Hi, we have a new job. Three of the consumer brands we build for want a folding quadcopter with a camera, for hikers and families who want to film themselves outdoors. Each brand puts its own name on the same drone, and every autumn they ask us and two other factories for a lower price. Plan on 50,000 a year. It has to leave our gate for 70 dollars or less, battery included.

It must take off at under 250 g, because above that many of their customers have to register it. It should fly for 16 minutes on a charge. The camera films in 4K and looks anywhere from level to straight down on command, without the ripple that rotor vibration puts in a picture. The drone should hold its place indoors and find its way home outdoors. The battery is changed in the field without tools, and charges from any USB-C charger. Folded, the body and arms go into a nest of 160 x 90 x 65 mm in the brands' common case. The foam has slots for the blades, up to 90 mm either side of the drone's middle line. People will fly it in dry weather up to 40 °C and land it badly, so count on 10 N sideways on any one foot.

We're the usual sort of contract factory: plastics and rubber, die casting, sheet metal and stamping, turned and milled parts, extrusions, cut composite plate, painting and printing, and board assembly. Springs, fasteners, sintered and injected metal parts, motors, cells, servos, camera modules and connectors all come from suppliers within a day's drive. Tell me what you'd build and where you think it is weak.

**Design reasoning**

**Under 250 g for 16 minutes**

At the 250 g limit each rotor carries 0.61 N. I budget 232 g, which is 0.57 N each, and want nearly twice that in hand for gusts: 1.1 N each gives 4.4 N against a weight of 2.3 N.

Rotor size decides the battery. For a given thrust the ideal hover power falls as the diameter grows. An 80 mm rotor would be easier to pack, but it needs 119/80 = 1.5 times the power of a 119 mm one. I take 119 mm: a 54.5 mm blade on a pivot 5 mm from the centre. The next rotor's centre is 151 mm away, so the discs stay clear of each other.

In hover each rotor takes about 6 mN m at 9,300 rpm, or 5.8 W, so 23 W for four. Motor and controller losses and the electronics bring that to an estimated 35 W. For 0.27 h that is 9.5 Wh. Two stock pouch cells of 1,600 mAh in series hold 11.8 Wh, which leaves a fifth in reserve, and they weigh 62 g. One large cell would double the 14 A peak to 28 A. In series, two 8 A contacts a pole are enough.

The motors are bought 1403 outrunners, rated at 7 mN m and 12 at peak, and they drive the rotors directly. Geared brushed motors are cheaper, but brushes wear and the gears take power I don't have.

**Arms that pass over each other**

The front and rear hinges are 64 mm apart, while the arms are 77 and 72 mm long to the motors. Folded along the hull they must overlap. Side by side at one height they would add a 19.4 mm motor cup to each flank and make the drone about 118 mm wide, against a nest of 90. So the front arms are hinged high, with their undersides at 35.5 mm, and the rear ones low, at 7 mm. The rear rotors top out at 27.6 mm and pass below the front arms. Folded, body and arms measure about 142 x 79 x 56 mm.

This has a price. The front arms need long legs, and the rear arms must fold first, because a front leg swings through the place where the rear arm stands. The long legs do give room for the two video antennas, far from the motor leads in the hull.

**A hinge that presses the arm home**

A plain friction hinge stays wherever it is left, half open included. I use a cam: a spring pushes an acetal cup with two noses onto ramps in a steel seat. At both ends of the fold the noses are still on the ramps, so the arm is always pressed against its stop.

The same spring holds the arm flat under the pin's 8 mm head: 27 N x 4 mm = 108 N mm, against 1.1 N x 73 mm from the head's edge = 80 N mm at full thrust; the arm's own weight takes a little off that. On the crest the force is 38 N. The ramps rise 1 mm in 20°, so breakout takes at most 38 x 57.3/20 = 109 N mm before friction, and I expect 150 with it.

A foot load of 10 N acts 88.5 mm from the pin. In the folding direction the hinge simply gives way. In the opening direction the arm bears on the wall of its slot, 8.35 mm from the pin, with 885/8.35 = 106 N. That wall and the seat's press fit need a test. Pushed outward, the foot tips the arm with 10 x 43 = 430 N mm, more than the spring's 108, till its root bears on the slot's floor; the pull on pin and seat has to be worked out.

The seat carries both ramps and thread, so it is injected stainless steel. Pin, spring, cam and seat are the same at all four hinges, 200,000 of each a year, which helps the price.

Three motor leads run inside each arm, with an antenna lead as well in the front ones. They wind round the cam: 126.5° at a radius of 3.4 mm takes up 7.5 mm, and a bight in the hull supplies it.

**A steady picture for the money**

A three-axis brushless gimbal would steady the picture best, but it means three motors with their drivers and more mass at the nose. I don't expect 70 dollars to cover it. I drive tilt alone, with a 2 g hobby servo through two equal gears. A torsion spring of at most 3.2 N mm keeps the gear play on one side, and the servo is rated at 7.

Vibration is kept out by hanging frame, servo and camera from four hollow silicone balls. I aim at a resonance of 50 to 60 Hz. In hover the rotors turn at 9,300/60 = 155 Hz, where about a sixth gets through.

**Battery, belly and boards**

The battery slides in at the tail on rails, and a tongue in its floor catches the hull 1 mm deep. A hatch underneath would take the belly, which I need for cooling and for the sensor that looks down. The charging port will sit on the pack, so a spare charges by itself.

The video module gives off 1.2 W. A plastic floor would hold that heat in, so the belly panel is a die-cast aluminium heat sink with fins. It has some 20 cm² outside; at 20 W/m²K in the rotor wash it runs about 30 K above the air. That is reckoned without the grille that keeps fingers off it, which hangs on the panel's own two screws.

A moulded deck over the battery carries the flight board on soft grommets, the lamp board, the battery plug and the hanging camera. The satellite antenna and compass sit on their own board under the crown, above the motor currents. No two signal plugs have the same number of ways, so none can be swapped.

**What the moulds ask, and how it goes together**

At 50,000 a year shells, arms and covers are injection moulded. PC-ABS takes the knocks outside, and cheaper ABS does for the deck, the button and the camera's housing and frame. Most walls are 1.0 to 1.4 mm, flanks draft 0.5 to 0.75°, and edges where the mould halves shut on each other lean 3°. The arms are channels open below, closed by a cover that includes the leg, so no core has to run along the arm. Blades are glass-filled nylon for stiffness, and the belly's grille is too, because it touches the hot panel.

Each arm is built as a unit with motor, leads, hinge and leg. The lamp lenses are glued into the lower shell, and the deck with its camera goes in. Then the arms are pressed in by their seats, and the boards and the belly panel with its grille follow. The upper shell closes everything with four screws from below. The blades come last, and each can be replaced with a 1.5 mm hexagon key.

**Against the brief**

- Under 250 g: to be weighed. I budget 232 g, but adding up the pieces gives nearer 241 g, and the boards are drawn without their chips. That leaves 9 g for chips and USB-C port: they must be added up before release, and the plastics must lose any excess.
- 16 minutes: to be flown. The estimate just reaches it with a fifth of the charge in reserve; at 241 g it takes a little of that reserve.
- Nest: met, at 142 x 79 x 56 mm in 160 x 90 x 65.
- Blade slots: met, at about 78 mm from the middle line, of 90 allowed. The outer blade of each rotor can't lie flat, because it meets the other blade's hub.
- 4K, level to straight down: met, with a 4K camera module and 90° of tilt. Freedom from ripple is to be tested.
- Holding place and finding home: to be tested. The flow sensor and the satellite antenna are there; the compass and the other sensors are chips on the boards, which aren't drawn.
- Battery change without tools: met. A thumb lifts the tongue 1.5 mm, past its 1 mm catch, and strains it by only 1.5 x 1.3 x 1.5/17² = 1%.
- USB-C charging: the pack has the opening for the port and a board for the charger; the port itself and the circuit, which must raise 5 V to 8.4 V, aren't drawn yet and are to be tested. The port faces into the hull, so the pack has to come out to charge.
- 10 N on a foot: to be tested. I estimate 35 MPa in the front leg's ribs.
- 40 °C: to be tested, above all standing still with the video on, when no rotor wash cools the belly. Its metal, if bare, reaches 40 + 30 = 70 °C in flight and, at some 10 W/m²K in still air, 40 + 60 = 100 °C on the ground, and either burns the hand that picks the drone up. So a grille covers it: the slots are 3 mm wide, too narrow for a child's finger, and the fins lie 2 mm behind its outer face. On the ground the video module must also switch itself off when its own sensor reads 60 °C, and come on again with the motors; nothing in the model does that yet. Panel and module take up some 9 J/K, so on a 40 °C day that leaves about three minutes of picture before the first take-off. Just after a flight the panel is still near 70 °C, so with a fresh battery there is no picture until the motors run. I have yet to ask the brands about that; if they refuse, the panel must grow. The grille costs some cooling, so the test is run with both, and it must also show how hot the grille is right after a landing.
- 70 dollars: not costed. The single driven axis, the common hinge parts and the stock motors, cells and servo serve it. Quotes for all pieces must be added up before release.
- Brand names: to be printed on the crown; no print is in the model yet.

Other weak spots: the camera isn't steadied in roll or yaw. The keels under the rear hinges and the belly's grille clear the ground by only 3.4 mm, and the rear blades turn some 22 mm above it, so it needs a flat place without grass or stones to take off. For hikers that stays open: the nest has 9 mm of height left for longer feet, whose ribs must then be reckoned again.

design.py (build123d, millimetres) builds the pieces and their assembly, and ends with product, the parts list, where each made piece names the folder of its shop programs. Its other words: bodies: what moves as one, the first standing still; joins: how the copies of a body hold; joints: a tree, each at 0 in the pose drawn; after: joints that move first; holds_by: the pair that keeps a setting, or hand, or load; stops: copies that meet at the end of a range; couples: gears, screws, belts and cables; followers: pushed along until they touch; springs: their two ends; cables: drawn only; order: each copy with the way it comes from, and how far; show: about six seconds of the product at work; comes_out: pulls right out; limbs: a latch, tab or flap that bends as part of its piece; yearly: how many are made in a year; spec: the ratings, loads, sizes and flows of such a product; drives: what moves each axis; tools: tool points with their payload; balances: it walks, flies, swims or balances. Part 1 of 3:

FILE: design.py
"""Folding camera quadcopter: four hinged arms, four outrunners with folding blades, a tilting camera and a slide-in battery."""

import math
from functools import cache

from build123d import *


DRAFT = math.tan(math.radians(0.75))
SHUT_OFF = math.tan(math.radians(3))  # edges of windows and steps lean so where the mould's halves shut on each other
WALL, WEB, THIN, RIB = 1.2, 1.1, 1.0, 0.9
INSIDE_R, ROOT_R = 0.6, 0.4  # inside corners between walls, and the roots of bosses and ribs
GATE_WELL = (2.4, 0.5)  # width and depth of the well that takes a pin gate's vestige
PLAY = 0.2

# Axes of the left side; the right is its mirror image
FRONT_HINGE, FRONT_MOTOR = (28, 27.3), (75.7, 87.5)
REAR_HINGE, REAR_MOTOR = (-36, 27.3), (-75.7, 87.5)
FRONT_Z, REAR_Z = 35.5, 7  # undersides of the arms
ROOT_H, SLOT_H, BARREL_R = 7.5, 7.6, 4.9
FRONT_SPLIT, REAR_SPLIT = FRONT_Z + SLOT_H, REAR_Z + SLOT_H
HINGES = {"front": (FRONT_HINGE, FRONT_MOTOR, FRONT_Z), "rear": (REAR_HINGE, REAR_MOTOR, REAR_Z)}
REACH = {end: math.dist(h, m) for end, (h, m, z) in HINGES.items()}
SPREAD = {end: math.degrees(math.atan2(m[1] - h[1], m[0] - h[0])) for end, (h, m, z) in HINGES.items()}
FOLD = {"front": 126.5, "rear": -121.7}  # till the motor's cup lies on the hull
WAY = {"front": 1, "rear": -1}  # the side of an arm toward which it folds

# Hull; an outline is a list of corners (x, y, radius) of the left half
WAIST, BELLY, CHIN_X, BILGE = 20.4, 7.5, 61.5, 3.5
SEAM = [(-90, REAR_SPLIT), (-7, REAR_SPLIT), (5, 38.5), (8, 40), (11.2, 40.2), (11.5, FRONT_SPLIT), (38, FRONT_SPLIT), (60, 40), (75, 37.4), (100, 37.4)]
HEAD = [(77.6, 0, 22), (73, 15.5, 16), (60.5, 27.3, 8), (31, 32.9, 8), (25, 32.5, 4), (8.5, WAIST, 12)]
HEAD_LOW = [(75.6, 0, 22), (71.3, 15, 16), (59.5, 26.3, 8), (31, 32.4, 8), (25, 32, 4), (8.5, 19.5, 12)]
THROAT = [(69.5, 0, 22), (67.5, 11.5, 10), (60, 18.5, 8), (34, 19, 8), (29, 18.8, 4), (22, 17, 12)]
HEAD_LOW_Z, THROAT_Z = 33, 24.5
TAIL, TAIL_LEAN, FLANK_Z = [(-61.4, WAIST, 7), (-63, 0, 110)], 2.4, (10, 55)
CROWN = [  # x, height in the middle, half width and height of the top face's edge, fall of the band beside it
    (-65, 51, 16, 50.2, 0.75), (-53, 52.5, 16.1, 51.4, 0.75), (-41, 53.2, 16.2, 51.9, 0.8), (-29, 53.1, 16.3, 51.8, 0.84),
    (-17, 52.7, 16.3, 51.4, 0.84), (-5, 52.2, 16.3, 50.9, 0.8), (7, 51.5, 16.4, 50.2, 0.6), (19, 50.6, 16.6, 49.5, 0.25),
    (31, 49.4, 16.8, 48.5, 0.17), (43, 47.9, 17, 47, 0.17), (55, 45.8, 16.6, 44.9, 0.18), (67, 42.8, 14.5, 41.9, 0.17), (79, 38.8, 10, 38.3, 0.13)]
TAIL_BEVEL, TAIL_BEVEL_Z = [(120, 60, 0), (-30, 42, 0), (-38, 21.6, 10), (-59.4, 20.2, 13.5), (-61.4, 0, 60)], 47.6
SHOULDER = [(-11.5, 15.5, 0), (-28, 33.4, 5), (-48, 33.4, 4), (-56.3, 23, 12), (-59.7, 17.2, 0), (-58, 15.5, 0)]
SHOULDER_TOP = [(-17, 15.5, 0), (-30.5, 26.2, 2), (-45, 26.2, 2), (-52, 21, 6), (-55, 17.4, 0), (-54, 15.5, 0)]
SHOULDER_BLEND, TAIL_BLEND, FLANK_BLEND, BAND_BLEND, BILGE_BLEND = (1.8, 2.5), 2.4, 1, 0.6, 2.5
SHOULDER_Z, COVE = 19.9, [(36, 21.7), (26, 22.2), (21.6, 23.5), (19.8, 27)]
KEEL, KEEL_Z, KEEL_LAND = [(-24, 16.2, 0), (-31, 30.2, 4), (-43, 30.2, 4), (-48, 22, 6), (-49, 18, 0), (-48, 16.2, 0)], 3.4, 5.9
SLOT_Y, SLOT_END = 20.6, {"front": 10.8, "rear": -17.3}
STOP_END, STOP_FLARE = {"front": 8.35, "rear": 9.8}, 30  # along the open arm; the stop's outer edge is bevelled so that it leans
SLOT_BACK, SLOT_GAP, SLOT_INNER = 5.8, 5.8, 17.6  # room round the barrel for the leads
LUG_POCKET = [(16.5, 20.9, 0), (33.4, 20.9, 0.5), (33.4, 23.9, 0.5), (23.6, 23.9, 0.5), (23.6, 26.6, 0.5), (16.5, 22.8, 0.5)]  # cores the front lug out
KEEL_NOSE = [(-21, 4.2), (-15, 6.5), (-9, 7.7)]  # the keel sweeps up into the belly
LENS_X, LENS_Z, LENS_R = (62.6, 68.4), 31.5, 1.2
BUTTON_X, BUTTON_D, BUTTON_TOP = -4.5, 11, 51.3
BUTTON_PLAY = 0.4  # over its flange, so that the shell never holds the switch down
BEZEL_L, BEZEL_W, BEZEL_D, BEZEL_STUD = 38, 8.6, 14.4, 13
BEZEL_STUD_Z = (50.2, 49.4)  # ends of the rear and the front stud; the front one bears the gate, clear of the antenna
VENT_AT, VENT_D = (0, 17.3), 2.4
PORT_X, PORT_D = 31.5, 1  # a pinhole in the crown; it lets the barometer breathe
PANEL_X, PANEL_W, PANEL_Z, PANEL_SEAT_Z = (-3.5, 38.5), 32, 5.4, 4.6  # the screws' heads bear on the grille under the panel
GRILLE_Z, GRILLE_SLOTS = (KEEL_Z, 6.6), (9, 4.2, 3, 2.8, 13.4)  # no lower than the keels; slots: count, pitch, width, and their ends in y
PANEL_SCREWS, HATCH = (0.2, 35), (3, 32.4, -12.6, 12.6)
PANEL_DRAFT, GROOVES = 0.07, (10, 2.7, 1.6, 1.1)  # the panel is the video module's heat sink; between its fins: count, pitch, width, depth
LOUVRES, LOUVRE_Y = [(9.2, 18.8), (24.2, 32)], 9.45  # where two of the grooves are open
BAY = [(69, 13.3, 0.3), (62.5, 14.3, 0), (57, 14.3, 0), (55, 15.6, 0), (47, 15.6, 1.5)]  # opening for the camera
BAY_LAND = [(0, 27.2), (3, 27.5), (9, 29.6), (12, 31.2), (14, 32.2)]  # y and z of the land, 0.8 wide, in which the throat ends over the camera
RAIL_Y, RAIL_RAMP, MOUTH_X, MOUTH_BEVEL = 14, 4.5, -56, 0.8  # the rails rise at 26 degrees from the battery's mouth
PACK_STOP = (0.1, 3)  # gap and height of the lugs at the rails' ends; they stop the pack, and spare the plug
LATCH_WINDOW, NAIL_NOTCH = (-50.4, -35, -10.6, 10.6), (-70, -58, -8, 8)  # a nail gets behind the pack's skirt
SHELL_SCREWS = [(43, 24, 38), (-48.5, 23, REAR_SPLIT - THIN)]  # x, y, top of the lower boss
GUIDE_X = -11.5  # fingers that line the shells' flanks up

# Screws for plastics: diameter, pilot, clearance hole, boss, head diameter, head height
SMALL, LARGE = (1.4, 1.1, 1.6, 3.2, 2.7, 1.16), (1.7, 1.35, 1.9, 3.6, 3.2, 1.41)
METAL_PILOT = 1.2  # for the small screw in die-cast aluminium

# Arms: x along the arm from its hinge, z from its underside
ARM_W, ARM_BEVEL, COVER_T = 8, 0.7, 1
ARM_WALL, ARM_COVE = 1.4, 0.5  # wall of the channel and its filled corners
ARM_STEP = {"front": (14.5, 23.5), "rear": (21, 13.5)}  # where the top steps up, on the -y and +y side
ARM_HIGH = {"front": (8.9, 6.6), "rear": (8.8, 7)}
CUP_R, CUP_H, CUP_BLEND, CUP_BEVEL, DISH_R, DISH_Z = 9.7, 8, 1.2, (0.5, 0.3), 7, -1.7
LEG = {"front": ((10.8, 2, 11.2), (11.7, 2.5, 8.6)), "rear": ((10, 0.3, 10.4), (10.7, 0.3, 8.6))}  # top and foot: beyond the motor, aside, width; drafted all round
HOOD_Z, GUSSET = (4, 6.2), (2, -4.6)
COVER_SCREWS, COVER_ASIDE = (13, 42), 0.45  # off the middle, to let the leads pass
LEG_SCREWS, LEG_SEAT_Z = (5.6, 70), 1.1  # one each side of the leg: radius and bearing from the motor
LEG_RIB_Z, LEG_RIB_GAPS = 3.7, (24, 22)  # half angles of the gaps over the leg and toward the arm; 10 N at the foot stress the ribs with 35 MPa
LEAD_WINDOW, LINTEL_Z, COLLAR_H = (-62, -234), 5.8, 2.2  # the barrel is open over the whole fold, on the side of the stop, and the leads wind round the cam

# Hinge. A shoulder screw joins arm, spring, cam and steel seat into one greased unit, and the seat is pressed into the lower shell.
PIN_D, PIN_HEAD, PIN_SOCKET, PIN_PLAY = 2.5, (8, 1.4), (1.5, 0.9), 0.1  # the head is also held in the upper shell
PIN_M, PIN_PITCH, PIN_BLANK = 2, 0.4, 1.74
CAM_D, CAM_BORE, CAM_H, CAM_FLOOR, CAM_LIFT = 5.85, 4.25, 5.4, 0.9, 0.6
TRACK, KEY_H, KEY_ANGLE = (2.1, 3.9), 1.5, 26  # radii of the ramps; two opposed keys, each with a nose under it, and their half angle
RAMP, CREST = 20, 0.1  # helical flanks, in degrees a mm of lift; over the last of it they are half as steep
LAND_Z, OVERRUN = -0.3, 0.25  # at both stops the noses are still on the flanks, so far above the floor, and press the arm home
NOSE_Z = LAND_Z - CAM_LIFT
TRACK_Z = NOSE_Z - OVERRUN
DISC_D, DISC_Z, SHANK, SHANK_Z, SHANK_PRESS = 8, -1.8, (3.6, 5.6), -3.5, 0.08  # the seat: a disc on an oblong shank
PIN_TIP = SHANK_Z + 0.05
SPRING_D, SPRING_WIRE, SPRING_COILS, SPRING_FREE = 4.1, 0.7, 3.5, 7  # 27 N, and 38 N on the land: the arm breaks out at 0.15 N m
SPRING_L = ROOT_H - WEB - CAM_FLOOR

# Motor: z from the face of its foot
BELL_D, BELL_H, BELL_SLITS = 18, 6.8, (55, 125, 235, 305)
SEAT_Z, BELL_LOW, SEAT_D = 5.4, 2.9, 17
SEAT_SLOT = 6.2  # the plug on the motor's leads passes it
BELL_TOP = BELL_LOW + BELL_H
FOOT_T, FOOT_R, FOOT_M, TUBE_D, TUBE_H = 2, 5.5, 1.6, 6.4, 7.6
FOOT_SCREW, FOOT_WASHER = (3, 3.2, 1.4), (4.4, 0.4)  # length, head and its height; at 0.04 N m the washer presses the seat with 10 MPa
SHAFT_D, BEARING_D, BEARING_W, BEARING_Z = 2, 5, 2.5, (0.9, 5.1)  # bearings MR52ZZ
STATOR_D, STATOR_Z, TEETH, POLES, AIR_GAP, YOKE = 14.4, (3.6, 6.6), 12, 14, 0.25, 0.6
TOOTH_W, WINDING = 1.4, ((4.1, 2.1), (6.5, 3))  # a coil fills its slots: radius and width at its two ends

# Blades
PIVOT_R, HUB_D, HUB_H, END_PLAY = 5, 5.8, 5.2, 0.2
PIVOT_D, PIVOT_HEAD, PIVOT_SINK, PIVOT_M, PIVOT_THREAD = 2.5, (3.8, 1.2), 1.1, 1.6, 2.3
PIVOT_PITCH, PIVOT_BLANK, PIVOT_RELIEF = 0.35, 1.37, 0.4  # of the rolled thread
PIVOT_SOCKET = (1.5, 0.9)  # hexagon socket: across flats, depth
BLADE_SWING, BLADE_STOWED = (-133, 134.5), (10, -120)  # from straight: till it meets the other hub; the inner and outer blade laid aside for folding
# A rotor hovers at 9,300 rpm (0.57 N, 0.006 N m) and gives 1.1 N at its peak torque
BLADE_CAMBER = 0.03  # camber over chord; nose and back are those of the four-digit NACA sections
BLADE_TAIL, BLADE_RUN, BLADE_EDGE = 0.85, 1, 0.4  # a section keeps the least wall, then runs out to a land at the trailing edge
BLADE = [  # along the blade: leading edge, trailing edge, height, pitch angle, thickness
    (2, 1.8, -1.8, 3.2, 0, 1.7), (5, 3.1, -3.1, 3.3, 11, 1.6), (9.5, 4.9, -5.5, 3.2, 20, 1.4), (15, 5.9, -7.7, 3, 20, 1.3),
    (21, 5.9, -8.6, 2.6, 18, 1.25), (28.5, 5.4, -8.7, 2.2, 15, 1.2), (36, 4.6, -8.1, 1.9, 12, 1.15), (43.5, 3.6, -6.8, 1.7, 10, 1.1),
    (49, 3, -5.5, 1.6, 8, 1.05), (52.5, 2.3, -4.3, 1.6, 7, 1), (54.5, 0.6, -3.2, 1.6, 7, 0.95)]
ROTORS = {  # end, side, sense from above, bearing of the first pivot, bearings of the two blades
    "front left": ("front", 1, -1, 27, (96, 95)), "front right": ("front", -1, 1, -43, (-94, -164)),
    "rear left": ("rear", 1, 1, 206, (106, -95)), "rear right": ("rear", -1, -1, -71, (161, 125))}

# Battery
PACK_W, PACK_TOP, PACK_END, PACK_R = 33, 29, (-63.2, -64.2), 1
PACK_LOW, PACK_FRONT, PACK_SKIRT = 11, 22.4, (8.9, -58.5)
PACK_NOSE, DIRECTOR = (1, 0.4), (0.5, 0.3)  # lead-in above and below; width and height of the ridge that melts in the weld
CELL, CELL_X = (68, 30, 7), -60.3  # two pouch cells 703068, with 1.9 of room above them to swell
CELL_PAD, CELL_PAD_R = (5, 26, 2.6), 1  # only across the cells' two ends, where a pouch hardly swells
TONGUE_W, TONGUE_ROOT, TONGUE_TIP, BARB_Z, LATCH_SWING = 20, -33, -50, 7.7, 5.2  # it catches 1 deep and lifts 1.5
TONGUE_BACK = [(TONGUE_ROOT, 10.2), (TONGUE_ROOT - 8, 10.1), (TONGUE_TIP, 9.4)]
THUMB_GROOVES = ((-47.8, 8.2), (-45.8, 8.5), (-43.8, 8.8))  # x and floor; the thumb that lifts the tongue pushes the pack out by them
THERMISTOR = (1.4, 3)  # a bead taped to the cells
PACK_BOARD, PACK_BOARD_Z = (8.9, 21.1, -14.6, 14.6), 13.5
SOCKET_Y, SOCKET, CONTACTS, USB_Y = -4.5, (7, 11, 6), (-3.6, -1.2, 1.2, 3.6), 8.5
PORTS = ((SOCKET_Y, *SOCKET[1:]), (USB_Y, 9, 3.3))  # y, width and height of the battery's socket and its USB-C port
PLUG_L, PLUG_EAR = 5, 7.3

# Deck and boards
BOARD_T, BOARD_R = 1, 1.5
DECK_Z, DECK_BACK, TUNNEL_X, RISER_X, STAGE_Z, STAGE_FRONT, STAGE_W = 29.3, -55, 21.2, 27.9, 32, 67, 28
DECK_SCREWS = [(25, 15.8, DECK_Z), (53, 19.6, STAGE_Z)]
FLIGHT_BOARD, FLIGHT_Z, FLIGHT_SCREWS = (-48, 33, -15, 15), 34, [(-43.5, 11.3), (22.5, 11.3)]
GROMMET = (4.4, 3, 1)  # flange, neck, flange thickness
EYELET = (2, 1.5, 3.6, 0.3)  # shank, bore, flange and its thickness: the screw clamps it, and it squeezes the grommet 15%
LAMP_PADS = {"LAMP_LOW": (64.6, -1.3), "+5V": (62.4, 1.3)}
WAYS = {  # the cores of each lead from -y to +y, the same at both its ends; the boards take their pads' nets from this list
    "supply": ("GND", "GND", "VBAT", "VBAT"), "lamp": tuple(LAMP_PADS), "servo": ("SERVO", "+5V", "GND"),
    "flow": ("+3V3", "GND", "FLOW_TX", "FLOW_RX"), "video": ("+5V", "GND", "VIDEO_TX", "VIDEO_RX", "GND"),  # no two signal plugs have the same number of ways
    "satellite": ("GND", "BUTTON", "SDA", "SCL", "SKY_RX", "SKY_TX", "GND", "+3V3")}
PLUG, PLUGS, SOCKET_X = (4.3, 2.9), {"flow": 10.5, "video": -10}, FLIGHT_BOARD[1] - 0.75  # JST SH: depth, height; y along the front edge
UPRIGHTS, UPRIGHT_X = {"lamp": -1.85, "servo": 4.6}, 22.3  # JST SH, plugged from above
MOTOR_SOCKET, MOTOR_SOCKET_X, MOTOR_SOCKET_Y = (3, 1.7, 6, 8.4, 1.8), {"front": 12, "rear": -33}, 14.5  # ways, pitch, depth, width, height; its mouth
SUPPLY_SOCKET, SUPPLY_X = (len(CONTACTS), CONTACTS[1] - CONTACTS[0], 6.5, 12, 2.2), 32
LEAD_SLOT = (29.9, 38.3, -6.6, 7.6)  # passes the plugs of supply and servo
SKY_BOARD, SKY_Z, SKY_SCREWS, SKY_PLUG = (-28, 23, -12.5, 12.5), 43.5, [(-22, 9.5), (-0.5, 9.5)], -19
PATCH_X, PATCH = 12.5, (18, 4)  # forward, to balance the battery
ANTENNA = (3, 24)
SWITCH = (6, 3.5, 3.5, 4.3, 0.25)  # body, its height, plunger, whole height, travel
LAMP_BOARD, LAMP_Z, LAMP_SCREW = (60.5, 66.5, -16.5, 16.5), 35, (63.5, 7)
MODULE_T = 0.6  # boards of the video and flow modules
VIDEO, VIDEO_Z, VIDEO_SCREWS = (3.8, 24.2, -11.5, 11.5), 8.9, [(6.5, -8.5), (21.5, 8.5)]
SHIELD, PORT_H, THERMAL_PAD = (17, 13, 1), 1.2, 0.5  # the pad is squeezed by a fifth between shield and panel
FLOW_X, FLOW, FLOW_Z, FLOW_SCREW, FLOW_LENS = 28.4, (6.6, 15), 9.9, 5.3, 4

# Camera and its frame
CHEEK = [(61, 5.8, 0.6), (64.1, 5.8, 0.6), (67.6, 13.6, 3), (69, 28.3, 0)]
FRAME_Y, FRAME_T, ROOF_X, ROOF_T = 12.7, 1.1, 38.6, 1.45
TILT_AT, CAMERA, CAMERA_R, CAMERA_SPLIT = (58, 16.5), (14, 19.2, 14), 3.5, 3
LENS_D, LENS_FRONT, SENSOR_X, CAMERA_SCREWS = 7, 9.4, (-4, -3.2), [(6.5, -3.2), (-6.5, 3.2)]  # lens barrel M7
TRUNNION_D, AXLE_D, TRUNNION_PLAY = 5, 2.9, 0.12
DRIVE_D, DRIVE_FLATS, DRIVE_PRESS = 4, 3, 0.06  # the camera's stub
SPLINE, SPLINE_Y = (20, 4, 3.5), 11.4  # the servo's output: teeth, outside, root; its end
COIL_R, COIL_WIRE, COIL_PITCH, COIL_TURNS, COIL_LEG, COIL_Y = 3.35, 0.3, 0.65, 3.75, 5, -12.35  # open coils fill the gap between frame and camera
COIL_REST = 0.9  # how far the frame's pin and the camera's ledge reach past the spring's legs
COIL_PRELOAD = 90  # degrees: 1.6 N mm level and 3.2 N mm looking down keep all of the play on one side
MODULE, GEAR_TEETH, GEAR_Y, BACKLASH, GEAR_RISE = 0.6, 26, (9.9, 12.3), 0.12, 5.5
GEAR_GATE = 4.6  # radius of the gate's well, midway between hub and teeth
SERVO_AT = (TILT_AT[0] - MODULE * GEAR_TEETH * math.cos(math.radians(GEAR_RISE)), TILT_AT[1] + MODULE * GEAR_TEETH * math.sin(math.radians(GEAR_RISE)))
SERVO_X, SERVO_Y, SERVO_W, SERVO_EAR, SERVO_HOLES = (-10.8, 3.2), (-6.5, 9.5), 6.4, (4.5, 5.3), (-12.4, 4.8)
FRAME_SCREWS = [(51.6, 25.8), (49.8, 9.5)]
DAMPERS, DAMPER = [(43, 6.4), (57, 6.4)], (5.2, 6.4, 1.2, 8.6, 0.5)  # hollow balls of 30 Shore A: neck, head, head height, belly, wall

# Leads
LEAD_D, CORE_D, SUPPLY_D, TAB_T, BEND = 0.8, 0.55, 1.3, 0.3, 3.3  # 26, 32 and 20 AWG, all in thin FEP; BEND: bend radius in diameters
LEAD_Y, LEAD_Z, LEAD_RING = 1.85, (2.75, 3.6, 4.45, 5.3), 3.38  # in an arm: beside the bosses, one above the other, round the cam
CLAMP, CLAMP_R, CLAMP_AT = (8, 4, 2.4), 0.8, (30, -0.6, 4)  # a self-adhesive foam pad, squeezed by a quarter between a rib and the leads
TAB_X, TAB_Y, TAB_CRANK = 10.8, 7, 3.5  # both cells lie the same way up, minus at -y; sleeved nickel strips lead the lower one's tabs to the right, the upper one's to the left
TABS = [(pole * TAB_Y, pole * TAB_Y + (2 * cell - 1) * TAB_CRANK, cell) for pole in (-1, 1) for cell in (0, 1)]  # y at the cell and on the board
THERMISTOR_PADS = [(10.2, TAB_Y), (11.7, TAB_Y)]


def both(half):
    """A whole outline from its left half."""
    return half + [(x, -y, r) for x, y, r in reversed(half) if y]


def ring(corners, z, inset=0.0):
    """A closed outline at height z through corners (x, y, radius), moved inward by inset."""
    points = [Vector(c[0], c[1], z) for c in corners]
    hand = math.copysign(1, sum(a.cross(b).Z for a, b in zip(points, points[1:] + points[:1])))
    spans = []
    for k, corner in enumerate(corners):
        a, b = (points[k] - points[k - 1]).normalized(), (points[(k + 1) % len(points)] - points[k]).normalized()
        turn = math.atan2(a.cross(b).Z, a.dot(b))
        left = Vector(-a.Y - b.Y, a.X + b.X).normalized()
        at = points[k] + left * (hand * inset / math.cos(turn / 2))
        if len(corner) < 3 or not corner[2]:
            spans.append((at, None, at))
            continue
        radius = max(corner[2] - inset * hand * math.copysign(1, turn), 0.2)
        run = radius * math.tan(abs(turn) / 2)
        spans.append((at - a * run, at + left * math.copysign(radius / math.cos(turn / 2) - radius, turn), at + b * run))
    edges = []
    for (start, middle, end), after in zip(spans, spans[1:] + spans[:1]):
        if middle is not None:
            edges.append(Edge.make_three_point_arc(start, middle, end))
        edges.append(Edge.make_line(end, after[0]))
    return Wire(edges)


def stack(*levels):
    """A solid with straight flanks through levels (corners, z, inset)."""
    return Solid.make_loft([ring(*level) for level in levels], ruled=True)


def prism(corners, root, tip, inset=0.0, draft=DRAFT):
    """An outline drawn from height root to height tip, narrowing by the draft."""
    return stack((corners, root, inset), (corners, tip, inset + draft * abs(tip - root)))


def oblong(x0, x1, y0, y1, radius=0):
    return [(x0, y0, radius), (x1, y0, radius), (x1, y1, radius), (x0, y1, radius)]


def slab(x0, x1, y0, y1, root, tip, radius=0, draft=DRAFT):
    return prism(oblong(x0, x1, y0, y1, radius), root, tip, draft=draft)


def post(x, y, d, root, tip, draft=DRAFT):
    """A round boss or core pin of diameter d at its root."""
    foot, high = Plane((x, y, root), z_dir=(0, 0, tip - root)), abs(tip - root)
    return Solid.make_cone(d / 2, d / 2 - draft * high, high, foot) if draft else Solid.make_cylinder(d / 2, high, foot)


def boss(x, y, d, floor, tip, draft=DRAFT):
    """A round boss of diameter d that stands on a level floor, with a rounded root."""
    way, r = math.copysign(1, tip - floor), d / 2
    with BuildPart() as body:
        with BuildSketch(Plane.XZ):
            with BuildLine():
                Polyline((r, way * ROOT_R), (r - draft * (abs(tip - floor) - ROOT_R), tip - floor), (0, tip - floor), (0, -way * 0.1), (r + ROOT_R, -way * 0.1), (r + ROOT_R, 0))
                RadiusArc((r + ROOT_R, 0), (r, way * ROOT_R), way * ROOT_R)
            make_face()
        revolve(axis=Axis.Z)
    return body.part.solid().translate((x, y, floor))


def across(profile, y0, y1, inset=0.0, draft=0.0):
    """A side view (x, z, radius) drawn from y0 to y1."""
    return prism(profile, -y0, -y1, inset, draft).rotate(Axis.X, 90)


def turned(profile, x=0, y=0, z=0):
    """A half section (r, z) turned about an upright axis."""
    return Solid.revolve(Face(Wire.make_polygon([(r, 0, h) for r, h in profile])), 360, Axis.Z).translate((x, y, z))


def pair(*solids):
    """Solids of the left side with their mirror images."""
    return [s for solid in solids for s in (solid, solid.mirror(Plane.XZ))]


def polar(radius, angle, centre=(0, 0)):
    return centre[0] + radius * math.cos(math.radians(angle)), centre[1] + radius * math.sin(math.radians(angle))


def rod(x, z, d, root, tip, draft=DRAFT):
    """A round boss or core pin along y."""
    return post(x, z, d, -root, -tip, draft).rotate(Axis.X, 90)


def sides(places):
    """Places of the left side with their mirror images."""
    return [(p[0], side * p[1], *p[2:]) for p in places for side in (1, -1)]


def pilot(x, y, screw, mouth, floor):
    """The cored hole for a thread-forming screw, with its lead-in."""
    way = math.copysign(1, floor - mouth)
    bore, deep = screw[1] / 2, abs(floor - mouth)
    return turned([(0, -way * 0.2), (bore + 0.2, -way * 0.2), (bore + 0.2, 0), (bore, way * 0.25), (bore - 0.009 * deep, way * deep), (0, way * deep)], x, y, mouth)


def creases(solid, where, angles=(20, 180)):
    """The edges whose middles lie where it says, and whose faces meet within these angles."""
    chosen, rims = [], [(face, set(face.edges())) for face in solid.faces()]
    for edge in solid.edges().filter_by(lambda edge: where(edge @ 0.5)):
        normals = [face.normal_at(edge @ 0.5) for face, rim in rims if edge in rim]
        if angles[0] < normals[0].get_angle(normals[-1]) < angles[1]:
            chosen.append(edge)
    return chosen


def blended(solid, radius, where, angles=(20, 180)):
    return solid.fillet(radius, creases(solid, where, angles))


def sector(inner, outer, first, last, z):
    """The outline of a part of a ring between two bearings."""
    arcs = [[(*polar(radius, angle), z) for angle in (first, (first + last) / 2, last)[::way]] for radius, way in ((outer, 1), (inner, -1))]
    return Wire([edge for arc, after in zip(arcs, arcs[::-1]) for edge in (Edge.make_three_point_arc(*arc), Edge.make_line(arc[-1], after[0]))])


def lobes(inner, outer, *levels):
    """Two opposed sectors about +x and -x, through levels (z, half angle); their flanks are helical."""
    blank = Solid.make_loft([sector(inner - 0.5, outer + 0.5, -half, half, z) for z, half in levels], ruled=True)
    lobe = (blank & turned([(inner, -5), (outer, -5), (outer, 5), (inner, 5)])).solid()
    return [lobe, lobe.rotate(Axis.Z, 180)]


def arm_place(end, side):
    hinge, motor, z = HINGES[end]
    return Location((hinge[0], side * hinge[1], z), (0, 0, side * SPREAD[end]))


def on_arm(end, along, aside):
    """Where a point of the open left arm lies in the plan."""
    return polar(aside, SPREAD[end] + 90, polar(along, SPREAD[end], HINGES[end][0]))


# The skin. Each body takes a depth below the outer face, and so gives the room inside as well

@cache
def crown(depth=0.0):
    """All that lies under the domed top and its bevelled band."""
    sections = []
    for x, middle, half, edge, fall in CROWN:
        drop = depth * (1.08 if x > 60 else 1)
        half, middle, edge = half - depth * fall * 0.4, middle - drop, edge - drop
        rim, inner = edge - fall * (36 - half), half - BAND_BLEND
        radius = (half ** 2 + (middle - edge) ** 2) / (2 * (middle - edge))
        dome, band = Vector(x, inner, middle - radius + math.sqrt(radius ** 2 - inner ** 2)), Vector(x, half, edge) + Vector(0, 1, -fall).normalized() * BAND_BLEND
        right = lambda point: (x, -point.Y, point.Z)
        skirt = [band, (x, 36, rim), (x, 36, 5), (x, -36, 5), (x, -36, rim), right(band)]
        sections.append(Wire([Edge.make_three_point_arc(right(dome), (x, 0, middle), dome), Edge.make_bezier(dome, (x, half, edge), band),
                              *(Edge.make_line(a, b) for a, b in zip(skirt, skirt[1:])), Edge.make_bezier(right(band), (x, -half, edge), right(dome))]))
    return Solid.make_loft(sections)


def over_seam(lift=0.0):
    """All that lies above the seam between the shells."""
    return across([(x, z + lift) for x, z in SEAM] + [(SEAM[-1][0], 90), (SEAM[0][0], 90)], -70, 70)


def upper_flanks(depth=0.0):
    """The upper shell's upright walls; the tail leans forward."""
    low, high = FLANK_Z
    leaning = HEAD + [(x + TAIL_LEAN, y, r) for x, y, r in TAIL]
    return stack((both(HEAD + TAIL), low, depth - DRAFT * (REAR_SPLIT - low)), (both(leaning), high, depth + DRAFT * (high - REAR_SPLIT)))


@cache
def upper_skin(depth=0.0):
    low, bevel = FLANK_Z[0], both(TAIL_BEVEL)
    shoulder = stack((SHOULDER, low, depth - DRAFT * (REAR_SPLIT - low)), (SHOULDER, SHOULDER_Z - depth * 0.4, depth + DRAFT * (SHOULDER_Z - REAR_SPLIT)),
                     (SHOULDER_TOP, COVE[-1][1] - depth * 0.4, depth))
    cove = [Vector(-70, y - depth * k / 3, z - depth * (1 - k / 4)) for k, (y, z) in enumerate(COVE)]
    rest = [cove[-1], Vector(-70, 5, cove[-1].Z + 1), Vector(-70, 5, 5), Vector(-70, cove[0].Y, 5), cove[0]]
    section = Wire([Edge.make_line(cove[0], cove[1]), Edge.make_spline(cove[1:], [cove[1] - cove[0], (0, -0.2, 1)]), *(Edge.make_line(a, b) for a, b in zip(rest, rest[1:]))])
    shoulder = (shoulder & Solid.extrude(Face(section), (70, 0, 0))).solid()
    with BuildPart() as top:
        add(upper_flanks(depth))
        add(crown(depth), mode=Mode.INTERSECT)
        add(stack((bevel, 5, -6), (bevel, TAIL_BEVEL_Z - 4, depth * 1.6 - 5), (bevel, TAIL_BEVEL_Z + 6, depth * 1.6 + 7.5)), mode=Mode.INTERSECT)
    body = top.part.solid()
    if depth in (0, WALL):  # the outer and the inner face
        shoulder = blended(shoulder, max(SHOULDER_BLEND[0] - depth, INSIDE_R), lambda at: at.Z > SHOULDER_Z - 1 and at.Y > TAIL[0][1] - 3)
        body = blended(body, TAIL_BLEND - depth, lambda at: at.X < -42 and at.Z > TAIL_BEVEL_Z + 2.2, (15, 60))
        body = blended(body, max(FLANK_BLEND - depth, INSIDE_R), lambda at: at.Z > SEAM[-1][1], (35, 180))
    with BuildPart() as skin:
        add([body, *pair(shoulder)])
    joint = lambda at: low + 1 < at.Z < COVE[-1][1] and at.X < SEAM[1][0] and TAIL[0][1] - 3 < abs(at.Y) < WAIST + 0.3
    return skin.part.solid() if depth else blended(skin.part.solid(), SHOULDER_BLEND[1], joint, (12, 180))


@cache
def lower_skin(depth=0.0):
    top, bilge = 46, BELLY + BILGE
    narrow = WAIST - 2 * DRAFT * (SEAM[2][1] - REAR_SPLIT)
    trunk = both([(CHIN_X + 0.6, narrow - 2.2, 0), (CHIN_X - 2.4, narrow, 0), (SEAM[2][0], narrow, 0), (SEAM[1][0], WAIST, 0), *TAIL])
    floor = [(x + 1.2 * (x > 50) - (BILGE - 0.6) * (x < -50), y, r) for x, y, r in trunk]
    neck, lean = [(0, 16, 0)], DRAFT * (FRONT_SPLIT - REAR_SPLIT)
    keel = stack((KEEL, KEEL_Z + depth * 1.25, depth * 0.6), (SHOULDER, KEEL_LAND + depth * 1.25, depth + DRAFT * (REAR_SPLIT - KEEL_LAND)), (SHOULDER, REAR_SPLIT + 2, depth - 2 * DRAFT))
    sweep_up = [(x, z + depth * 1.25, radius) for (x, z), radius in zip(KEEL_NOSE, (0, 25, 0))] + [(KEEL_NOSE[-1][0], 0, 0), (KEEL_NOSE[0][0], 0, 0)]
    body = stack((floor, BELLY + depth, BILGE + depth * 0.4), (trunk, bilge + depth * 0.4, depth + DRAFT * (REAR_SPLIT - bilge)), (trunk, top, depth - DRAFT * (top - REAR_SPLIT)))
    if not depth:
        body = blended(body, BILGE_BLEND, lambda at: at.Z > BELLY + 0.5 and (abs(at.Z - bilge) < 0.1 or at.X > CHIN_X - 6 and abs(at.Y) > narrow - 2.1 and at.Z < top - 1))
    elif depth == WALL:  # inside, bilge and chin are rounded; behind the rear hinges the keels take the bilge's place
        fore, aft = (body.split(Plane.YZ.offset(REAR_HINGE[0]), keep).solid() for keep in (Keep.TOP, Keep.BOTTOM))
        body = [blended(fore, INSIDE_R, lambda at: at.X > REAR_HINGE[0] + 1 and at.Z < top - 1), aft]
    with BuildPart() as skin:
        add(body)
        add(stack((both(THROAT + neck), THROAT_Z + depth, depth * 0.5), (both(HEAD_LOW + neck), HEAD_LOW_Z + depth * 0.4, depth * 1.1),
                  (both(HEAD + neck), SEAM[-1][1] - 0.3, depth + lean + 0.05), (both(HEAD + neck), top, depth + lean - 0.07)))
        add(pair((keel - across(sweep_up, 0, 40)).solid()))
        if not depth:  # where the throat leaves the flanks
            fillet(creases(skin.part, lambda at: THROAT[-1][0] < at.X < THROAT[2][0] - 5 and at.Z < HEAD_LOW_Z and abs(abs(at.Y) - narrow) < 0.3, (45, 70)), INSIDE_R)
    return skin.part.solid()


def leg_outline(end, level, gusset=0.0):
    """The eight-sided leg between its top (0) and its foot (1); the gusset widens it toward the motor."""
    beyond, aside, width = (a + (b - a) * level for a, b in zip(*LEG[end]))
    x, a, b = REACH[end] + beyond, width / 2, width * 0.24
    return [(x + u - gusset * (u < 0), aside + v) for u, v in ((a, -b), (a, b), (b, a), (-b, a), (-a, b), (-a, -b), (-b, -a), (b, -a))]


def arm_top(end, x):
    root, tip = ARM_HIGH[end]
    return root + (tip - root) * (x - COVER_SCREWS[0]) / (REACH[end] - CUP_R - COVER_SCREWS[0])


@cache
def arm_skin(end, depth=0.0):
    reach, low, (near, far) = REACH[end], COVER_T - bool(depth), ARM_STEP[end]
    sections = []
    for x in (0, reach - 5):
        top, half = arm_top(end, x) - depth * ARM_WALL, ARM_W / 2 - depth * ARM_WALL
        bevel = ARM_BEVEL + depth * (ARM_COVE - ARM_BEVEL)
        edge = half - DRAFT * (top - bevel - low)
        sections.append(Wire.make_polygon([(x, side * y, z) for side in (1, -1) for y, z in ((half, low), (edge, top - bevel), (edge - bevel, top))[::side]]))
    slant = (far - near) / ARM_W
    root = [(-1, -5), (near - slant + depth * 1.5, -5), (far + slant + depth * 1.5, 5), (-1, 5)]
    hood = leg_outline(end, 0)
    ridge = (reach + CUP_R - 1, HOOD_Z[1] - 2.1) if depth else (reach + CUP_R - 4, HOOD_Z[1] + 0.9)
    slope = [(reach, -1), (hood[0][0] + 1, -1), (hood[0][0] + 1, HOOD_Z[0] - 0.4 - depth), ridge, (reach, ridge[1])]
    with BuildPart() as skin:
        add(Solid.make_loft(sections, ruled=True))
        add(prism(root, 12, ROOT_H - depth * ARM_WALL), mode=Mode.SUBTRACT)
        if depth:  # the wall round the motor's seat
            add(post(reach, 0, SEAT_D + 2 * depth * WEB, SEAT_Z - depth * WEB, 12, -DRAFT), mode=Mode.SUBTRACT)
        add(post(0, 0, 2 * (BARREL_R - depth), low, ROOT_H - depth * WEB))
        add(post(0, 0, 2 * (CUP_R - depth), low, SEAT_Z - depth * WEB if depth else CUP_H + 2).rotate(Axis.Z, 90).translate((reach, 0, 0)))
        add(prism(hood, low, 9, depth) & across(slope, -12, 12))
    if depth:
        return skin.part.solid()
    flowing = blended(skin.part.solid(), CUP_BLEND, lambda at: abs(math.hypot(at.X - reach, at.Y) - CUP_R) < 0.15 and low + 0.1 < at.Z < CUP_H)
    run, fall = CUP_BEVEL
    return (flowing - turned([(0, CUP_H), (CUP_R - run, CUP_H), (CUP_R + run, CUP_H - 2 * fall), (CUP_R + run, 12), (0, 12)], reach)).solid()


@cache
def cover_skin(end, depth=0.0):
    reach, floor, top = REACH[end], -HINGES[end][2], COVER_T + bool(depth)
    knee, radius = (COVER_T - GUSSET[1]) / (COVER_T - floor), (THIN + INSIDE_R) * (depth == THIN)
    leg = lambda *level: [(x, y, radius) for x, y in leg_outline(end, *level)]  # its corners are rounded inside
    with BuildPart() as skin:
        add(turned([(0, DISH_Z + depth * WALL), (DISH_R - depth * 0.4, DISH_Z + depth * WALL), (CUP_R - 0.05 - depth * 1.1, 0.4 + depth * 0.4), (CUP_R - depth, top), (0, top)], reach))
        add(stack((leg(1), floor + depth, 0.6 + depth * 0.6), (leg(1), floor + 0.6 + depth, depth), (leg(knee), GUSSET[1], depth),
                  (leg(knee * 0.7, GUSSET[0] * 0.3 - depth * 0.5), GUSSET[1] + 1.8, depth), (leg(0, GUSSET[0] - depth * 0.9), DISH_Z + 0.5, depth + 0.05), (leg(0, GUSSET[0] + 0.1), top, depth)))
        if not depth:
            strip = oblong(0, reach - 5, -ARM_W / 2, ARM_W / 2)
            add(stack((strip, 0, 0.5), (strip, 0.5, 0.02), (strip, COVER_T, 0)))
            add(turned([(0, 0), (BARREL_R - 0.3, 0), (BARREL_R - 0.02, 0.3), (BARREL_R, COVER_T), (0, COVER_T)]))
    return skin.part.solid()


def blade_point(row, along, off=0):
    """A point of a section, along the chord from the nose (0) to the trailing edge (1), and so far off the camber line."""
    x, lead, trail, z, pitch, thick = row
    y = lead + (trail - lead) * along
    camber = 4 * BLADE_CAMBER * (lead - trail) * along * (1 - along) * bool(pitch)
    return Vector(x, y, z + y * math.tan(math.radians(pitch)) + camber + off)


def blade_section(row):
    """A round nose, the greatest thickness at about four tenths of the chord, and a short taper to the trailing edge."""
    body, steps, points = 1 - BLADE_RUN / (row[1] - row[2]), range(-6, 7), []
    for k in steps:
        u = (k / steps[-1]) ** 2
        half = 5 * (row[5] - 0.3 * BLADE_TAIL) * (0.2969 * u ** 0.5 - 0.126 * u - 0.3516 * u ** 2 + 0.2843 * u ** 3 - 0.1036 * u ** 4) + BLADE_TAIL / 2 * u
        points.append(blade_point(row, body * u, math.copysign(half, k)))
    tail = [points[-1], blade_point(row, 1, BLADE_EDGE / 2), blade_point(row, 1, -BLADE_EDGE / 2), points[0]]
    return Wire([Edge.make_spline(points, parameters=list(steps)), *map(Edge.make_line, tail, tail[1:])])


# Hull

def slot_outline(end, grow=0.0, lean=0.0):
    """The left arm's slot, or with grow its surround. The slanted side is the open arm's stop; lean opens both ends of the mouth."""
    x, way, stop = HINGES[end][0][0], WAY[end], ARM_W / 2 + 0.05 + grow
    back, heading = x + way * (SLOT_BACK + grow), math.radians(SPREAD[end])
    corner = on_arm(end, (back - on_arm(end, 0, -way * stop)[0]) / math.cos(heading), -way * stop)
    inner = [(back, SLOT_Y - grow)] if grow else [(x - way * SLOT_GAP, SLOT_Y), (x - way * SLOT_GAP, SLOT_INNER), (back, SLOT_INNER)]
    edge, far = STOP_END[end] - lean / math.sin(math.radians(STOP_FLARE)), SLOT_END[end] - way * (grow + lean)
    outer = [(30, stop)] if grow else [(edge, stop), polar(16, STOP_FLARE, (edge, stop))]
    return [(far, SLOT_Y - grow), *inner, (*corner, grow), *(on_arm(end, along, -way * aside) for along, aside in outer), (far, 52)]


def slot(end):
    floor, high = HINGES[end][2] - PLAY, ROOT_H + 3
    return stack((slot_outline(end), floor, 0), (slot_outline(end, lean=(SHUT_OFF - DRAFT) * high), floor + high, -DRAFT * high))


def pack_opening():
    """The upper shell's share of the battery's opening."""
    return slab(-90, MOUTH_X, -PACK_W / 2 - 0.4, PACK_W / 2 + 0.4, REAR_SPLIT - 1, PACK_TOP + PLAY, draft=DRAFT * 0.7)


def pack_sill():
    """The lower shell's share of it."""
    return slab(-90, MOUTH_X, -PACK_W / 2 - 0.3, PACK_W / 2 + 0.3, BELLY + WALL, REAR_SPLIT + 1, draft=-SHUT_OFF)


def lintel_bevel():
    """The lead-in over the battery; it follows the curve of the tail."""
    top, half = PACK_TOP + PLAY, PACK_W / 2 + 0.15
    tail = both(HEAD + [(x + TAIL_LEAN * (top - FLANK_Z[0]) / (FLANK_Z[1] - FLANK_Z[0]), y, r) for x, y, r in TAIL])
    face = DRAFT * (top - REAR_SPLIT) + MOUTH_BEVEL
    return (slab(-70, MOUTH_X, -half, half, top - 0.3, top + 1.5) - stack((tail, top - 0.4, face + 0.4), (tail, top + 1.6, face - 1.6))).solid()


def camera_bay():
    return prism(both(BAY), BELLY - 1, 36, draft=-SHUT_OFF)


def bay_land():
    """What is cut from under the front edge of the camera's opening, where the throat would run out to a knife."""
    arch = [*BAY_LAND, (BAY_LAND[-1][0] + 0.5, THROAT_Z)]
    outline = [(BAY[0][0] - 0.2, y, z) for y, z in arch] + [(BAY[0][0] - 0.2, -y, z) for y, z in arch[:0:-1]]
    return Solid.extrude(Face(Wire.make_polygon(outline)), (5, 0, 0))


def lens_notch(inset=0.0):
    return across([(LENS_X[0] + 0.35, LENS_Z, LENS_R), (LENS_X[1] - 1.4, LENS_Z, LENS_R), (LENS_X[1] + 0.6, 42), (LENS_X[0] - 0.2, 42)], 14, 70, inset)


def seat_place(end, side):
    """The seat's lobes stand midway between the open and the folded arm. One seat serves all four arms; the rear ones stop a little higher on its flank."""
    return arm_place(end, side) * Rot(0, 0, side * WAY[end] * FOLD["front"] / 2)


def shank_outline():
    return oblong(-SHANK[0] / 2, SHANK[0] / 2, -SHANK[1] / 2, SHANK[1] / 2, SHANK[0] / 2 - 0.3)


def seat_pocket(end):
    """The recess for the left seat's disc, and the hole that grips its shank; both have a lead-in."""
    disc, tight = (DISC_D + PIN_PLAY) / 2, SHANK_PRESS / 2
    recess = turned([(0, DISC_Z), (disc, DISC_Z), (disc, -PLAY - 0.3), (disc + 0.3, -PLAY), (disc + 0.3, 0), (0, 0)])
    grip = stack(*((shank_outline(), z, inset) for z, inset in ((DISC_Z + 0.05, -0.25), (DISC_Z - 0.25, tight), (SHANK_Z, tight), (-9, -0.1))))
    return [seat_place(end, 1) * solid for solid in (recess, grip)]


def lower_pockets():
    """What is cored from below: the hollows under the front hinges and the wells of the shell screws."""
    wells = [post(x, y, LARGE[4] + 0.4, top - WALL, 0, -DRAFT) for x, y, top in SHELL_SCREWS]
    return pair(prism(LUG_POCKET, FRONT_Z + DISC_Z - WEB, 20, draft=-DRAFT), *wells)

def bezel_outline():
    """A round with a long tongue fore and aft."""
    half, tip, round_r = BEZEL_W / 2, BEZEL_L / 2, BEZEL_D / 2
    neck = math.sqrt(round_r ** 2 - half ** 2)
    quarter = [(tip, half, half - 0.05), (neck, half, 1), (round_r * 0.47, round_r, round_r * 0.85)]
    return both([(BUTTON_X + x, y, r) for x, y, r in quarter] + [(BUTTON_X - x, y, r) for x, y, r in reversed(quarter)])


def bezel_recess(depth=THIN):
    return prism(bezel_outline(), 56, 45, -0.25) - crown(depth)


def floor_windows():
    """The hatch over the belly panel, the window for the battery's latch and the notch behind its skirt."""
    return [slab(*window, BELLY + 2, BELLY - 1, radius) for window, radius in ((HATCH, 1), (LATCH_WINDOW, 1), (NAIL_NOTCH, 3))]


def panel_pilots():
    return [pilot(x, 0, SMALL, BELLY, PACK_LOW) for x in PANEL_SCREWS]


@cache
def make_lower_shell():
    floor, rail, flank = BELLY + WALL / 2, PACK_LOW - PLAY / 2, WAIST - WALL - 0.08
    inside = [prism(slot_outline(end, WALL), 0, HINGES[end][2] + ROOT_H + 1, inset=-DRAFT * (HINGES[end][2] + 2 * ROOT_H)) for end in HINGES]
    inside += [post(x, y, LARGE[4] + 2.4, top, 0, -DRAFT) for x, y, top in SHELL_SCREWS]
    inside += [post(x, y, LARGE[3], top, 0, -DRAFT * 0.7) for x, y, top in DECK_SCREWS]
    inside += [slab(x - WEB / 2, x + WEB / 2, y, 27, top - 2, 0, draft=-DRAFT * 0.7) for x, y, top in DECK_SCREWS]
    ramp = across([(MOUTH_X, BELLY + WALL), (MOUTH_X + RAIL_RAMP, rail + 0.01), (MOUTH_X - 3, rail + 0.01), (MOUTH_X - 3, BELLY + WALL)], 0, WAIST)
    half = [(WEB / 2, rail, 0), (WEB / 2 + DRAFT * (rail - BELLY - WALL), BELLY + WALL, ROOT_R), (WEB, BELLY + WALL, 0), (WEB, floor, 0)]
    section = [(RAIL_Y + side * y, z, radius) for side in (1, -1) for y, z, radius in half[::side]]
    lug = slab(PACK_FRONT + PACK_STOP[0], DECK_SCREWS[0][0], RAIL_Y - WEB / 2, RAIL_Y + WEB / 2, rail, rail + PACK_STOP[1])
    inside += [(across(section, -DECK_SCREWS[0][0], 1 - MOUTH_X).rotate(Axis.Z, 90) - ramp + lug).solid()]
    with BuildPart() as room:
        add(lower_skin(WALL))
        add(pair(slab(MOUTH_X - 0.5, KEEL_NOSE[1][0], RAIL_Y + WEB, KEEL[0][1] + 0.9, BELLY + WALL, PACK_LOW, draft=-DRAFT)))  # the floor runs flat into the keel
        add(pair(*inside), mode=Mode.SUBTRACT)
    with BuildPart() as shell:
        add(lower_skin())
        add(over_seam(), mode=Mode.SUBTRACT)
        add(room.part, mode=Mode.SUBTRACT)
        stop = lambda at: FRONT_HINGE[0] + SLOT_BACK < at.X < SEAM[6][0] and abs(at.Y) > SLOT_Y and THROAT_Z < at.Z < FRONT_SPLIT - 1
        fillet(creases(shell.part, stop, (50, 125)), ROOT_R)  # roots of the walls that stop the front arms
        add(pair(stack((oblong(GUIDE_X - 1, GUIDE_X + 1, flank - WALL, flank + 0.3), BELLY + 2.6, 0), (oblong(GUIDE_X - 0.75, GUIDE_X + 0.75, flank - WEB - 0.02, flank - 0.05), REAR_SPLIT + 3, 0))))
        add([post(x, 0, SMALL[3], floor, rail) for x in PANEL_SCREWS])
        add(pair(*(slot(end) for end in HINGES), lens_notch()), mode=Mode.SUBTRACT)
        add(lower_pockets(), mode=Mode.SUBTRACT)
        add(pack_sill(), mode=Mode.SUBTRACT)
        add(camera_bay(), mode=Mode.SUBTRACT)
        add(bay_land(), mode=Mode.SUBTRACT)
        add(floor_windows(), mode=Mode.SUBTRACT)
        for end in HINGES:
            for cut in seat_pocket(end):
                add(pair(cut), mode=Mode.SUBTRACT)
        add([post(x, y, LARGE[2], top + 1, top - 2, 0) for x, y, top in sides(SHELL_SCREWS)], mode=Mode.SUBTRACT)
        add([pilot(x, y, LARGE, top, top - 5.55) for x, y, top in sides(DECK_SCREWS)], mode=Mode.SUBTRACT)
        add(panel_pilots(), mode=Mode.SUBTRACT)
        add(pair(post(*VENT_AT, VENT_D, BELLY + 3.6, 0)), mode=Mode.SUBTRACT)
    return shell.part


@cache
def make_upper_shell():
    top, pad = 56, SKY_Z + BOARD_T + SWITCH[3] + THIN
    inside = [(post(*hinge, PIN_HEAD[0] + 2.1, z + ROOT_H - 1, top, -DRAFT) - post(*hinge, PIN_HEAD[0] - 0.1, z + ROOT_H - 1, top)).solid() for hinge, motor, z in HINGES.values()]
    for end, ((x, y), motor, z) in HINGES.items():  # ribs tie the ring round the pin's head to the walls, and keep the hinge down
        inside.append(slab(x - WEB / 2, x + WEB / 2, y, 40, z + ROOT_H - 1, z + ROOT_H + 9, draft=-DRAFT))
        inside.append(slab(x - 17, x + 9 + 9 * (end == "rear"), y - WEB / 2, y + WEB / 2, z + ROOT_H - 1, z + ROOT_H + 9, draft=-DRAFT))
    with BuildPart() as room:
        add(upper_skin(WALL))
        add(pair(*inside), mode=Mode.SUBTRACT)
        add(prism(bezel_outline(), top, 45, -WALL - 0.2) - crown(THIN + WALL - 0.1), mode=Mode.SUBTRACT)
    with BuildPart() as shell:
        add(upper_skin())
        add(over_seam(), mode=Mode.INTERSECT)
        add(room.part, mode=Mode.SUBTRACT)
        bosses = [(x, y, low + THIN * (x < 0)) for x, y, low in sides(SHELL_SCREWS)]
        add([post(x, y, LARGE[3], low, low + 12, -DRAFT) & upper_skin(WALL / 2) for x, y, low in bosses])
        inboard = lambda at: WAIST + 1 < abs(at.Y) < REAR_HINGE[1] - 0.3 and at.X < 0 and at.Z > REAR_SPLIT + 1
        fillet(creases(shell.part, inboard, (40, 110)), ROOT_R)  # roots of the ring, rib and boss in each shoulder
        add([post(x, y, SMALL[3], SKY_Z + BOARD_T, top, -DRAFT) & crown(WALL / 2) for x, y in sides(SKY_SCREWS)])
        add(post(BUTTON_X, 0, BUTTON_D + 2.6, pad, pad + 1.2, -DRAFT))
        add(bezel_recess(), mode=Mode.SUBTRACT)
        add(pack_opening(), mode=Mode.SUBTRACT)
        add(lintel_bevel(), mode=Mode.SUBTRACT)
        add([post(BUTTON_X, 0, BUTTON_D + 0.3, 45, top, 0), post(PORT_X, 0, PORT_D, 45, top, 0)], mode=Mode.SUBTRACT)
        add([post(BUTTON_X + way * BEZEL_STUD, 0, 2.1, 45, top, 0) for way in (1, -1)], mode=Mode.SUBTRACT)
        add([pilot(x, y, LARGE, low, low + 6.6) for x, y, low in bosses], mode=Mode.SUBTRACT)
        add([pilot(x, y, SMALL, SKY_Z + BOARD_T, SKY_Z + 6.8) for x, y in sides(SKY_SCREWS)], mode=Mode.SUBTRACT)
        for hinge, motor, z in HINGES.values():
            bore, deep = (PIN_HEAD[0] + PIN_PLAY) / 2, ROOT_H + PIN_HEAD[1] + 0.05 - SLOT_H
            add(pair(turned([(0, -0.1), (bore + 0.3, -0.1), (bore, 0.2), (bore, deep), (0, deep)], *hinge, z + SLOT_H)), mode=Mode.SUBTRACT)
    return shell.part


@cache
def make_bezel():
    with BuildPart() as bezel:
        add(prism(bezel_outline(), 48, 56))
        add(crown(), mode=Mode.INTERSECT)
        add(crown(THIN), mode=Mode.SUBTRACT)
        add([post(BUTTON_X + way * BEZEL_STUD, 0, 2, 56, BEZEL_STUD_Z[way > 0], 0) & crown(THIN / 2) for way in (1, -1)])  # locating studs
        with Locations((BUTTON_X, 0, BUTTON_TOP)):
            Hole(BUTTON_D / 2 + 0.15)
    return bezel.part


def make_button():
    """z = 0 on the switch."""
    low, high, radius = -BUTTON_PLAY, BUTTON_TOP - SKY_Z - BOARD_T - SWITCH[3], BUTTON_D / 2
    with BuildPart() as button:
        with BuildSketch(Plane.XZ):
            with BuildLine():
                Polyline((0, 0), (1, 0), (1.05, high - WEB), (radius - 1.2, high - WEB), (radius - 1.1, low), (radius + 0.9, low), (radius + 0.9, low + THIN),
                         (radius, low + THIN), (radius - 0.03, high - 0.2), (radius - 0.25, high), (0, high), close=True)
            make_face()
        revolve(axis=Axis.Z)
    return button.part


@cache
def make_left_lens():
    rim = across([(LENS_X[0] - 1.4, LENS_Z - 0.1), (LENS_X[1] + 0.2, LENS_Z - 0.1), (LENS_X[1] + 1.2, 38.2), (LENS_X[0] - 1.4, 38.2)], 10, 40)
    with BuildPart() as lens:
        add(lens_notch(0.06) & lower_skin())
        add(over_seam(-0.06), mode=Mode.SUBTRACT)
        add(rim & lower_skin(WALL + 0.02))  # flange inside the wall
        add(lower_skin(WALL + THIN), mode=Mode.SUBTRACT)
        split(bisect_by=Plane.XZ.offset(-BAY[1][1] - 0.7), keep=Keep.BOTTOM)
    return lens.part


def make_right_lens():
    return mirror(make_left_lens(), Plane.XZ)


def louvres():
    half = GROOVES[2] / 2 - 0.1
    return pair(*(slab(first, last, LOUVRE_Y - half, LOUVRE_Y + half, PANEL_Z + 0.5, BELLY + 0.1, 0.5, 0.03) for first, last in LOUVRES))


def panel_wells():
    """The well for the eye of the flow sensor."""
    return [post(FLOW_X, 0, FLOW_LENS + PLAY, BELLY + 0.1, PANEL_Z - 0.1, -0.2)]


def module_screws():
    """Each screw's place, and the height of its boss."""
    return [(x, y, VIDEO_Z) for x, y in VIDEO_SCREWS] + [(FLOW_X, side * FLOW_SCREW, FLOW_Z) for side in (1, -1)]


@cache
def belly_casting():
    """The panel before it is drilled."""
    outline, (count, pitch, wide, deep) = oblong(*PANEL_X, -PANEL_W / 2, PANEL_W / 2, 2.5), GROOVES
    middles = [(k - (count - 1) / 2) * pitch for k in range(count)]
    islands = [(x, y, SMALL[3]) for x, y, top in module_screws()] + [(FLOW_X, 0, FLOW_LENS + 3.4)]
    with BuildPart() as panel:
        add(stack((outline, PANEL_Z, 1.3), (outline, BELLY - 0.3, 0.02), (outline, BELLY, 0)))
        add([slab(PANEL_SCREWS[0] + 2.9, PANEL_SCREWS[1] - 2.7, y - wide / 2, y + wide / 2, PANEL_Z - 0.01, PANEL_Z + deep, 0.6, PANEL_DRAFT) for y in middles], mode=Mode.SUBTRACT)
        add([post(x, y, d, PANEL_Z, PANEL_Z + deep + 0.1, -PANEL_DRAFT) for x, y, d in islands])
        add([post(x, y, SMALL[3] + 0.3, BELLY - 0.1, top, PANEL_DRAFT) for x, y, top in module_screws()])
        add(pair(slab(HATCH[0] + 6, HATCH[1] - 8, HATCH[3] - 0.15 - WALL, HATCH[3] - 0.15, BELLY - 0.1, BELLY + 0.8, 0.4, PANEL_DRAFT)))  # lips that locate it in the hatch
        add(louvres(), mode=Mode.SUBTRACT)
        add(panel_wells(), mode=Mode.SUBTRACT)
    return panel.part


@cache
def make_belly_panel():
    with BuildPart() as panel:
        add(belly_casting())
        with Locations(*[(x, 0, BELLY) for x in PANEL_SCREWS]):
            Hole(SMALL[2] / 2)
        with Locations(*module_screws()):
            Hole(METAL_PILOT / 2)
    return panel.part


@cache
def make_belly_grille():
    """It keeps fingers off the hot panel, and is held by the panel's screws."""
    outline, (low, high), (count, pitch, wide, first, last) = oblong(*PANEL_X, -PANEL_W / 2, PANEL_W / 2, 2.5), GRILLE_Z, GRILLE_SLOTS
    middles = [sum(PANEL_X) / 2 + (k - (count - 1) / 2) * pitch for k in range(count)]
    feet = [(PANEL_X[0] - 3, PANEL_SCREWS[0] + 3.6), (PANEL_SCREWS[1] - 3.6, PANEL_X[1] + 3)]
    with BuildPart() as room:
        add(stack((outline, low + THIN, 1.6), (outline, high + 0.1, 0.03)))
        add(pair(*(slab(x - wide / 2, x + wide / 2, first, last, low + THIN + 0.1, low - 0.1, 0.6) for x in middles)))
        add([slab(x0, x1, -2.5, 2.5, low - 0.2, PANEL_Z) for x0, x1 in feet], mode=Mode.SUBTRACT)  # these bear on the panel
        add(post(FLOW_X, 0, FLOW_LENS + 4.4, low - 0.2, PANEL_Z - PLAY), mode=Mode.SUBTRACT)  # a collar round the flow sensor's view
    with BuildPart() as grille:
        add(stack((outline, low, 1.1), (outline, high, -1.05)))
        add(room.part, mode=Mode.SUBTRACT)
        add(post(FLOW_X, 0, FLOW_LENS + 1.2, PANEL_Z, low - 0.1, -0.35), mode=Mode.SUBTRACT)
        add([post(x, 0, SMALL[4] + 0.3, PANEL_SEAT_Z, low - 0.1, -DRAFT) for x in PANEL_SCREWS], mode=Mode.SUBTRACT)
        add([post(x, 0, SMALL[2], low, PANEL_Z + 0.1, 0) for x in PANEL_SCREWS], mode=Mode.SUBTRACT)
    return grille.part


def deck_behind():
    """All that lies behind the tunnel's leaning end."""
    return across([(-90, 0), (DECK_BACK - SHUT_OFF * REAR_SPLIT, 0), (DECK_BACK + SHUT_OFF * (STAGE_Z - REAR_SPLIT), STAGE_Z), (-90, STAGE_Z)], -50, 50)


def deck_room():
    """The room under the deck: the battery's tunnel, and ahead of it the plug's bay and the camera's stage."""
    half, riser = PACK_W / 2 + 0.25, RISER_X + THIN
    tunnel = blended(slab(DECK_BACK - 2, RISER_X, -half, half, DECK_Z, 0, draft=-DRAFT * 0.7), INSIDE_R, lambda at: at.Z > DECK_Z - 0.1 and abs(at.Y) > half - 0.1)
    ahead = [(TUNNEL_X - SHUT_OFF * DECK_Z, 0), (TUNNEL_X, DECK_Z), (riser, DECK_Z), (riser + SHUT_OFF * (STAGE_Z - DECK_Z), STAGE_Z, INSIDE_R), (110, STAGE_Z), (110, 0)]
    return [(tunnel - deck_behind()).solid(), across(ahead, -50, 50)]
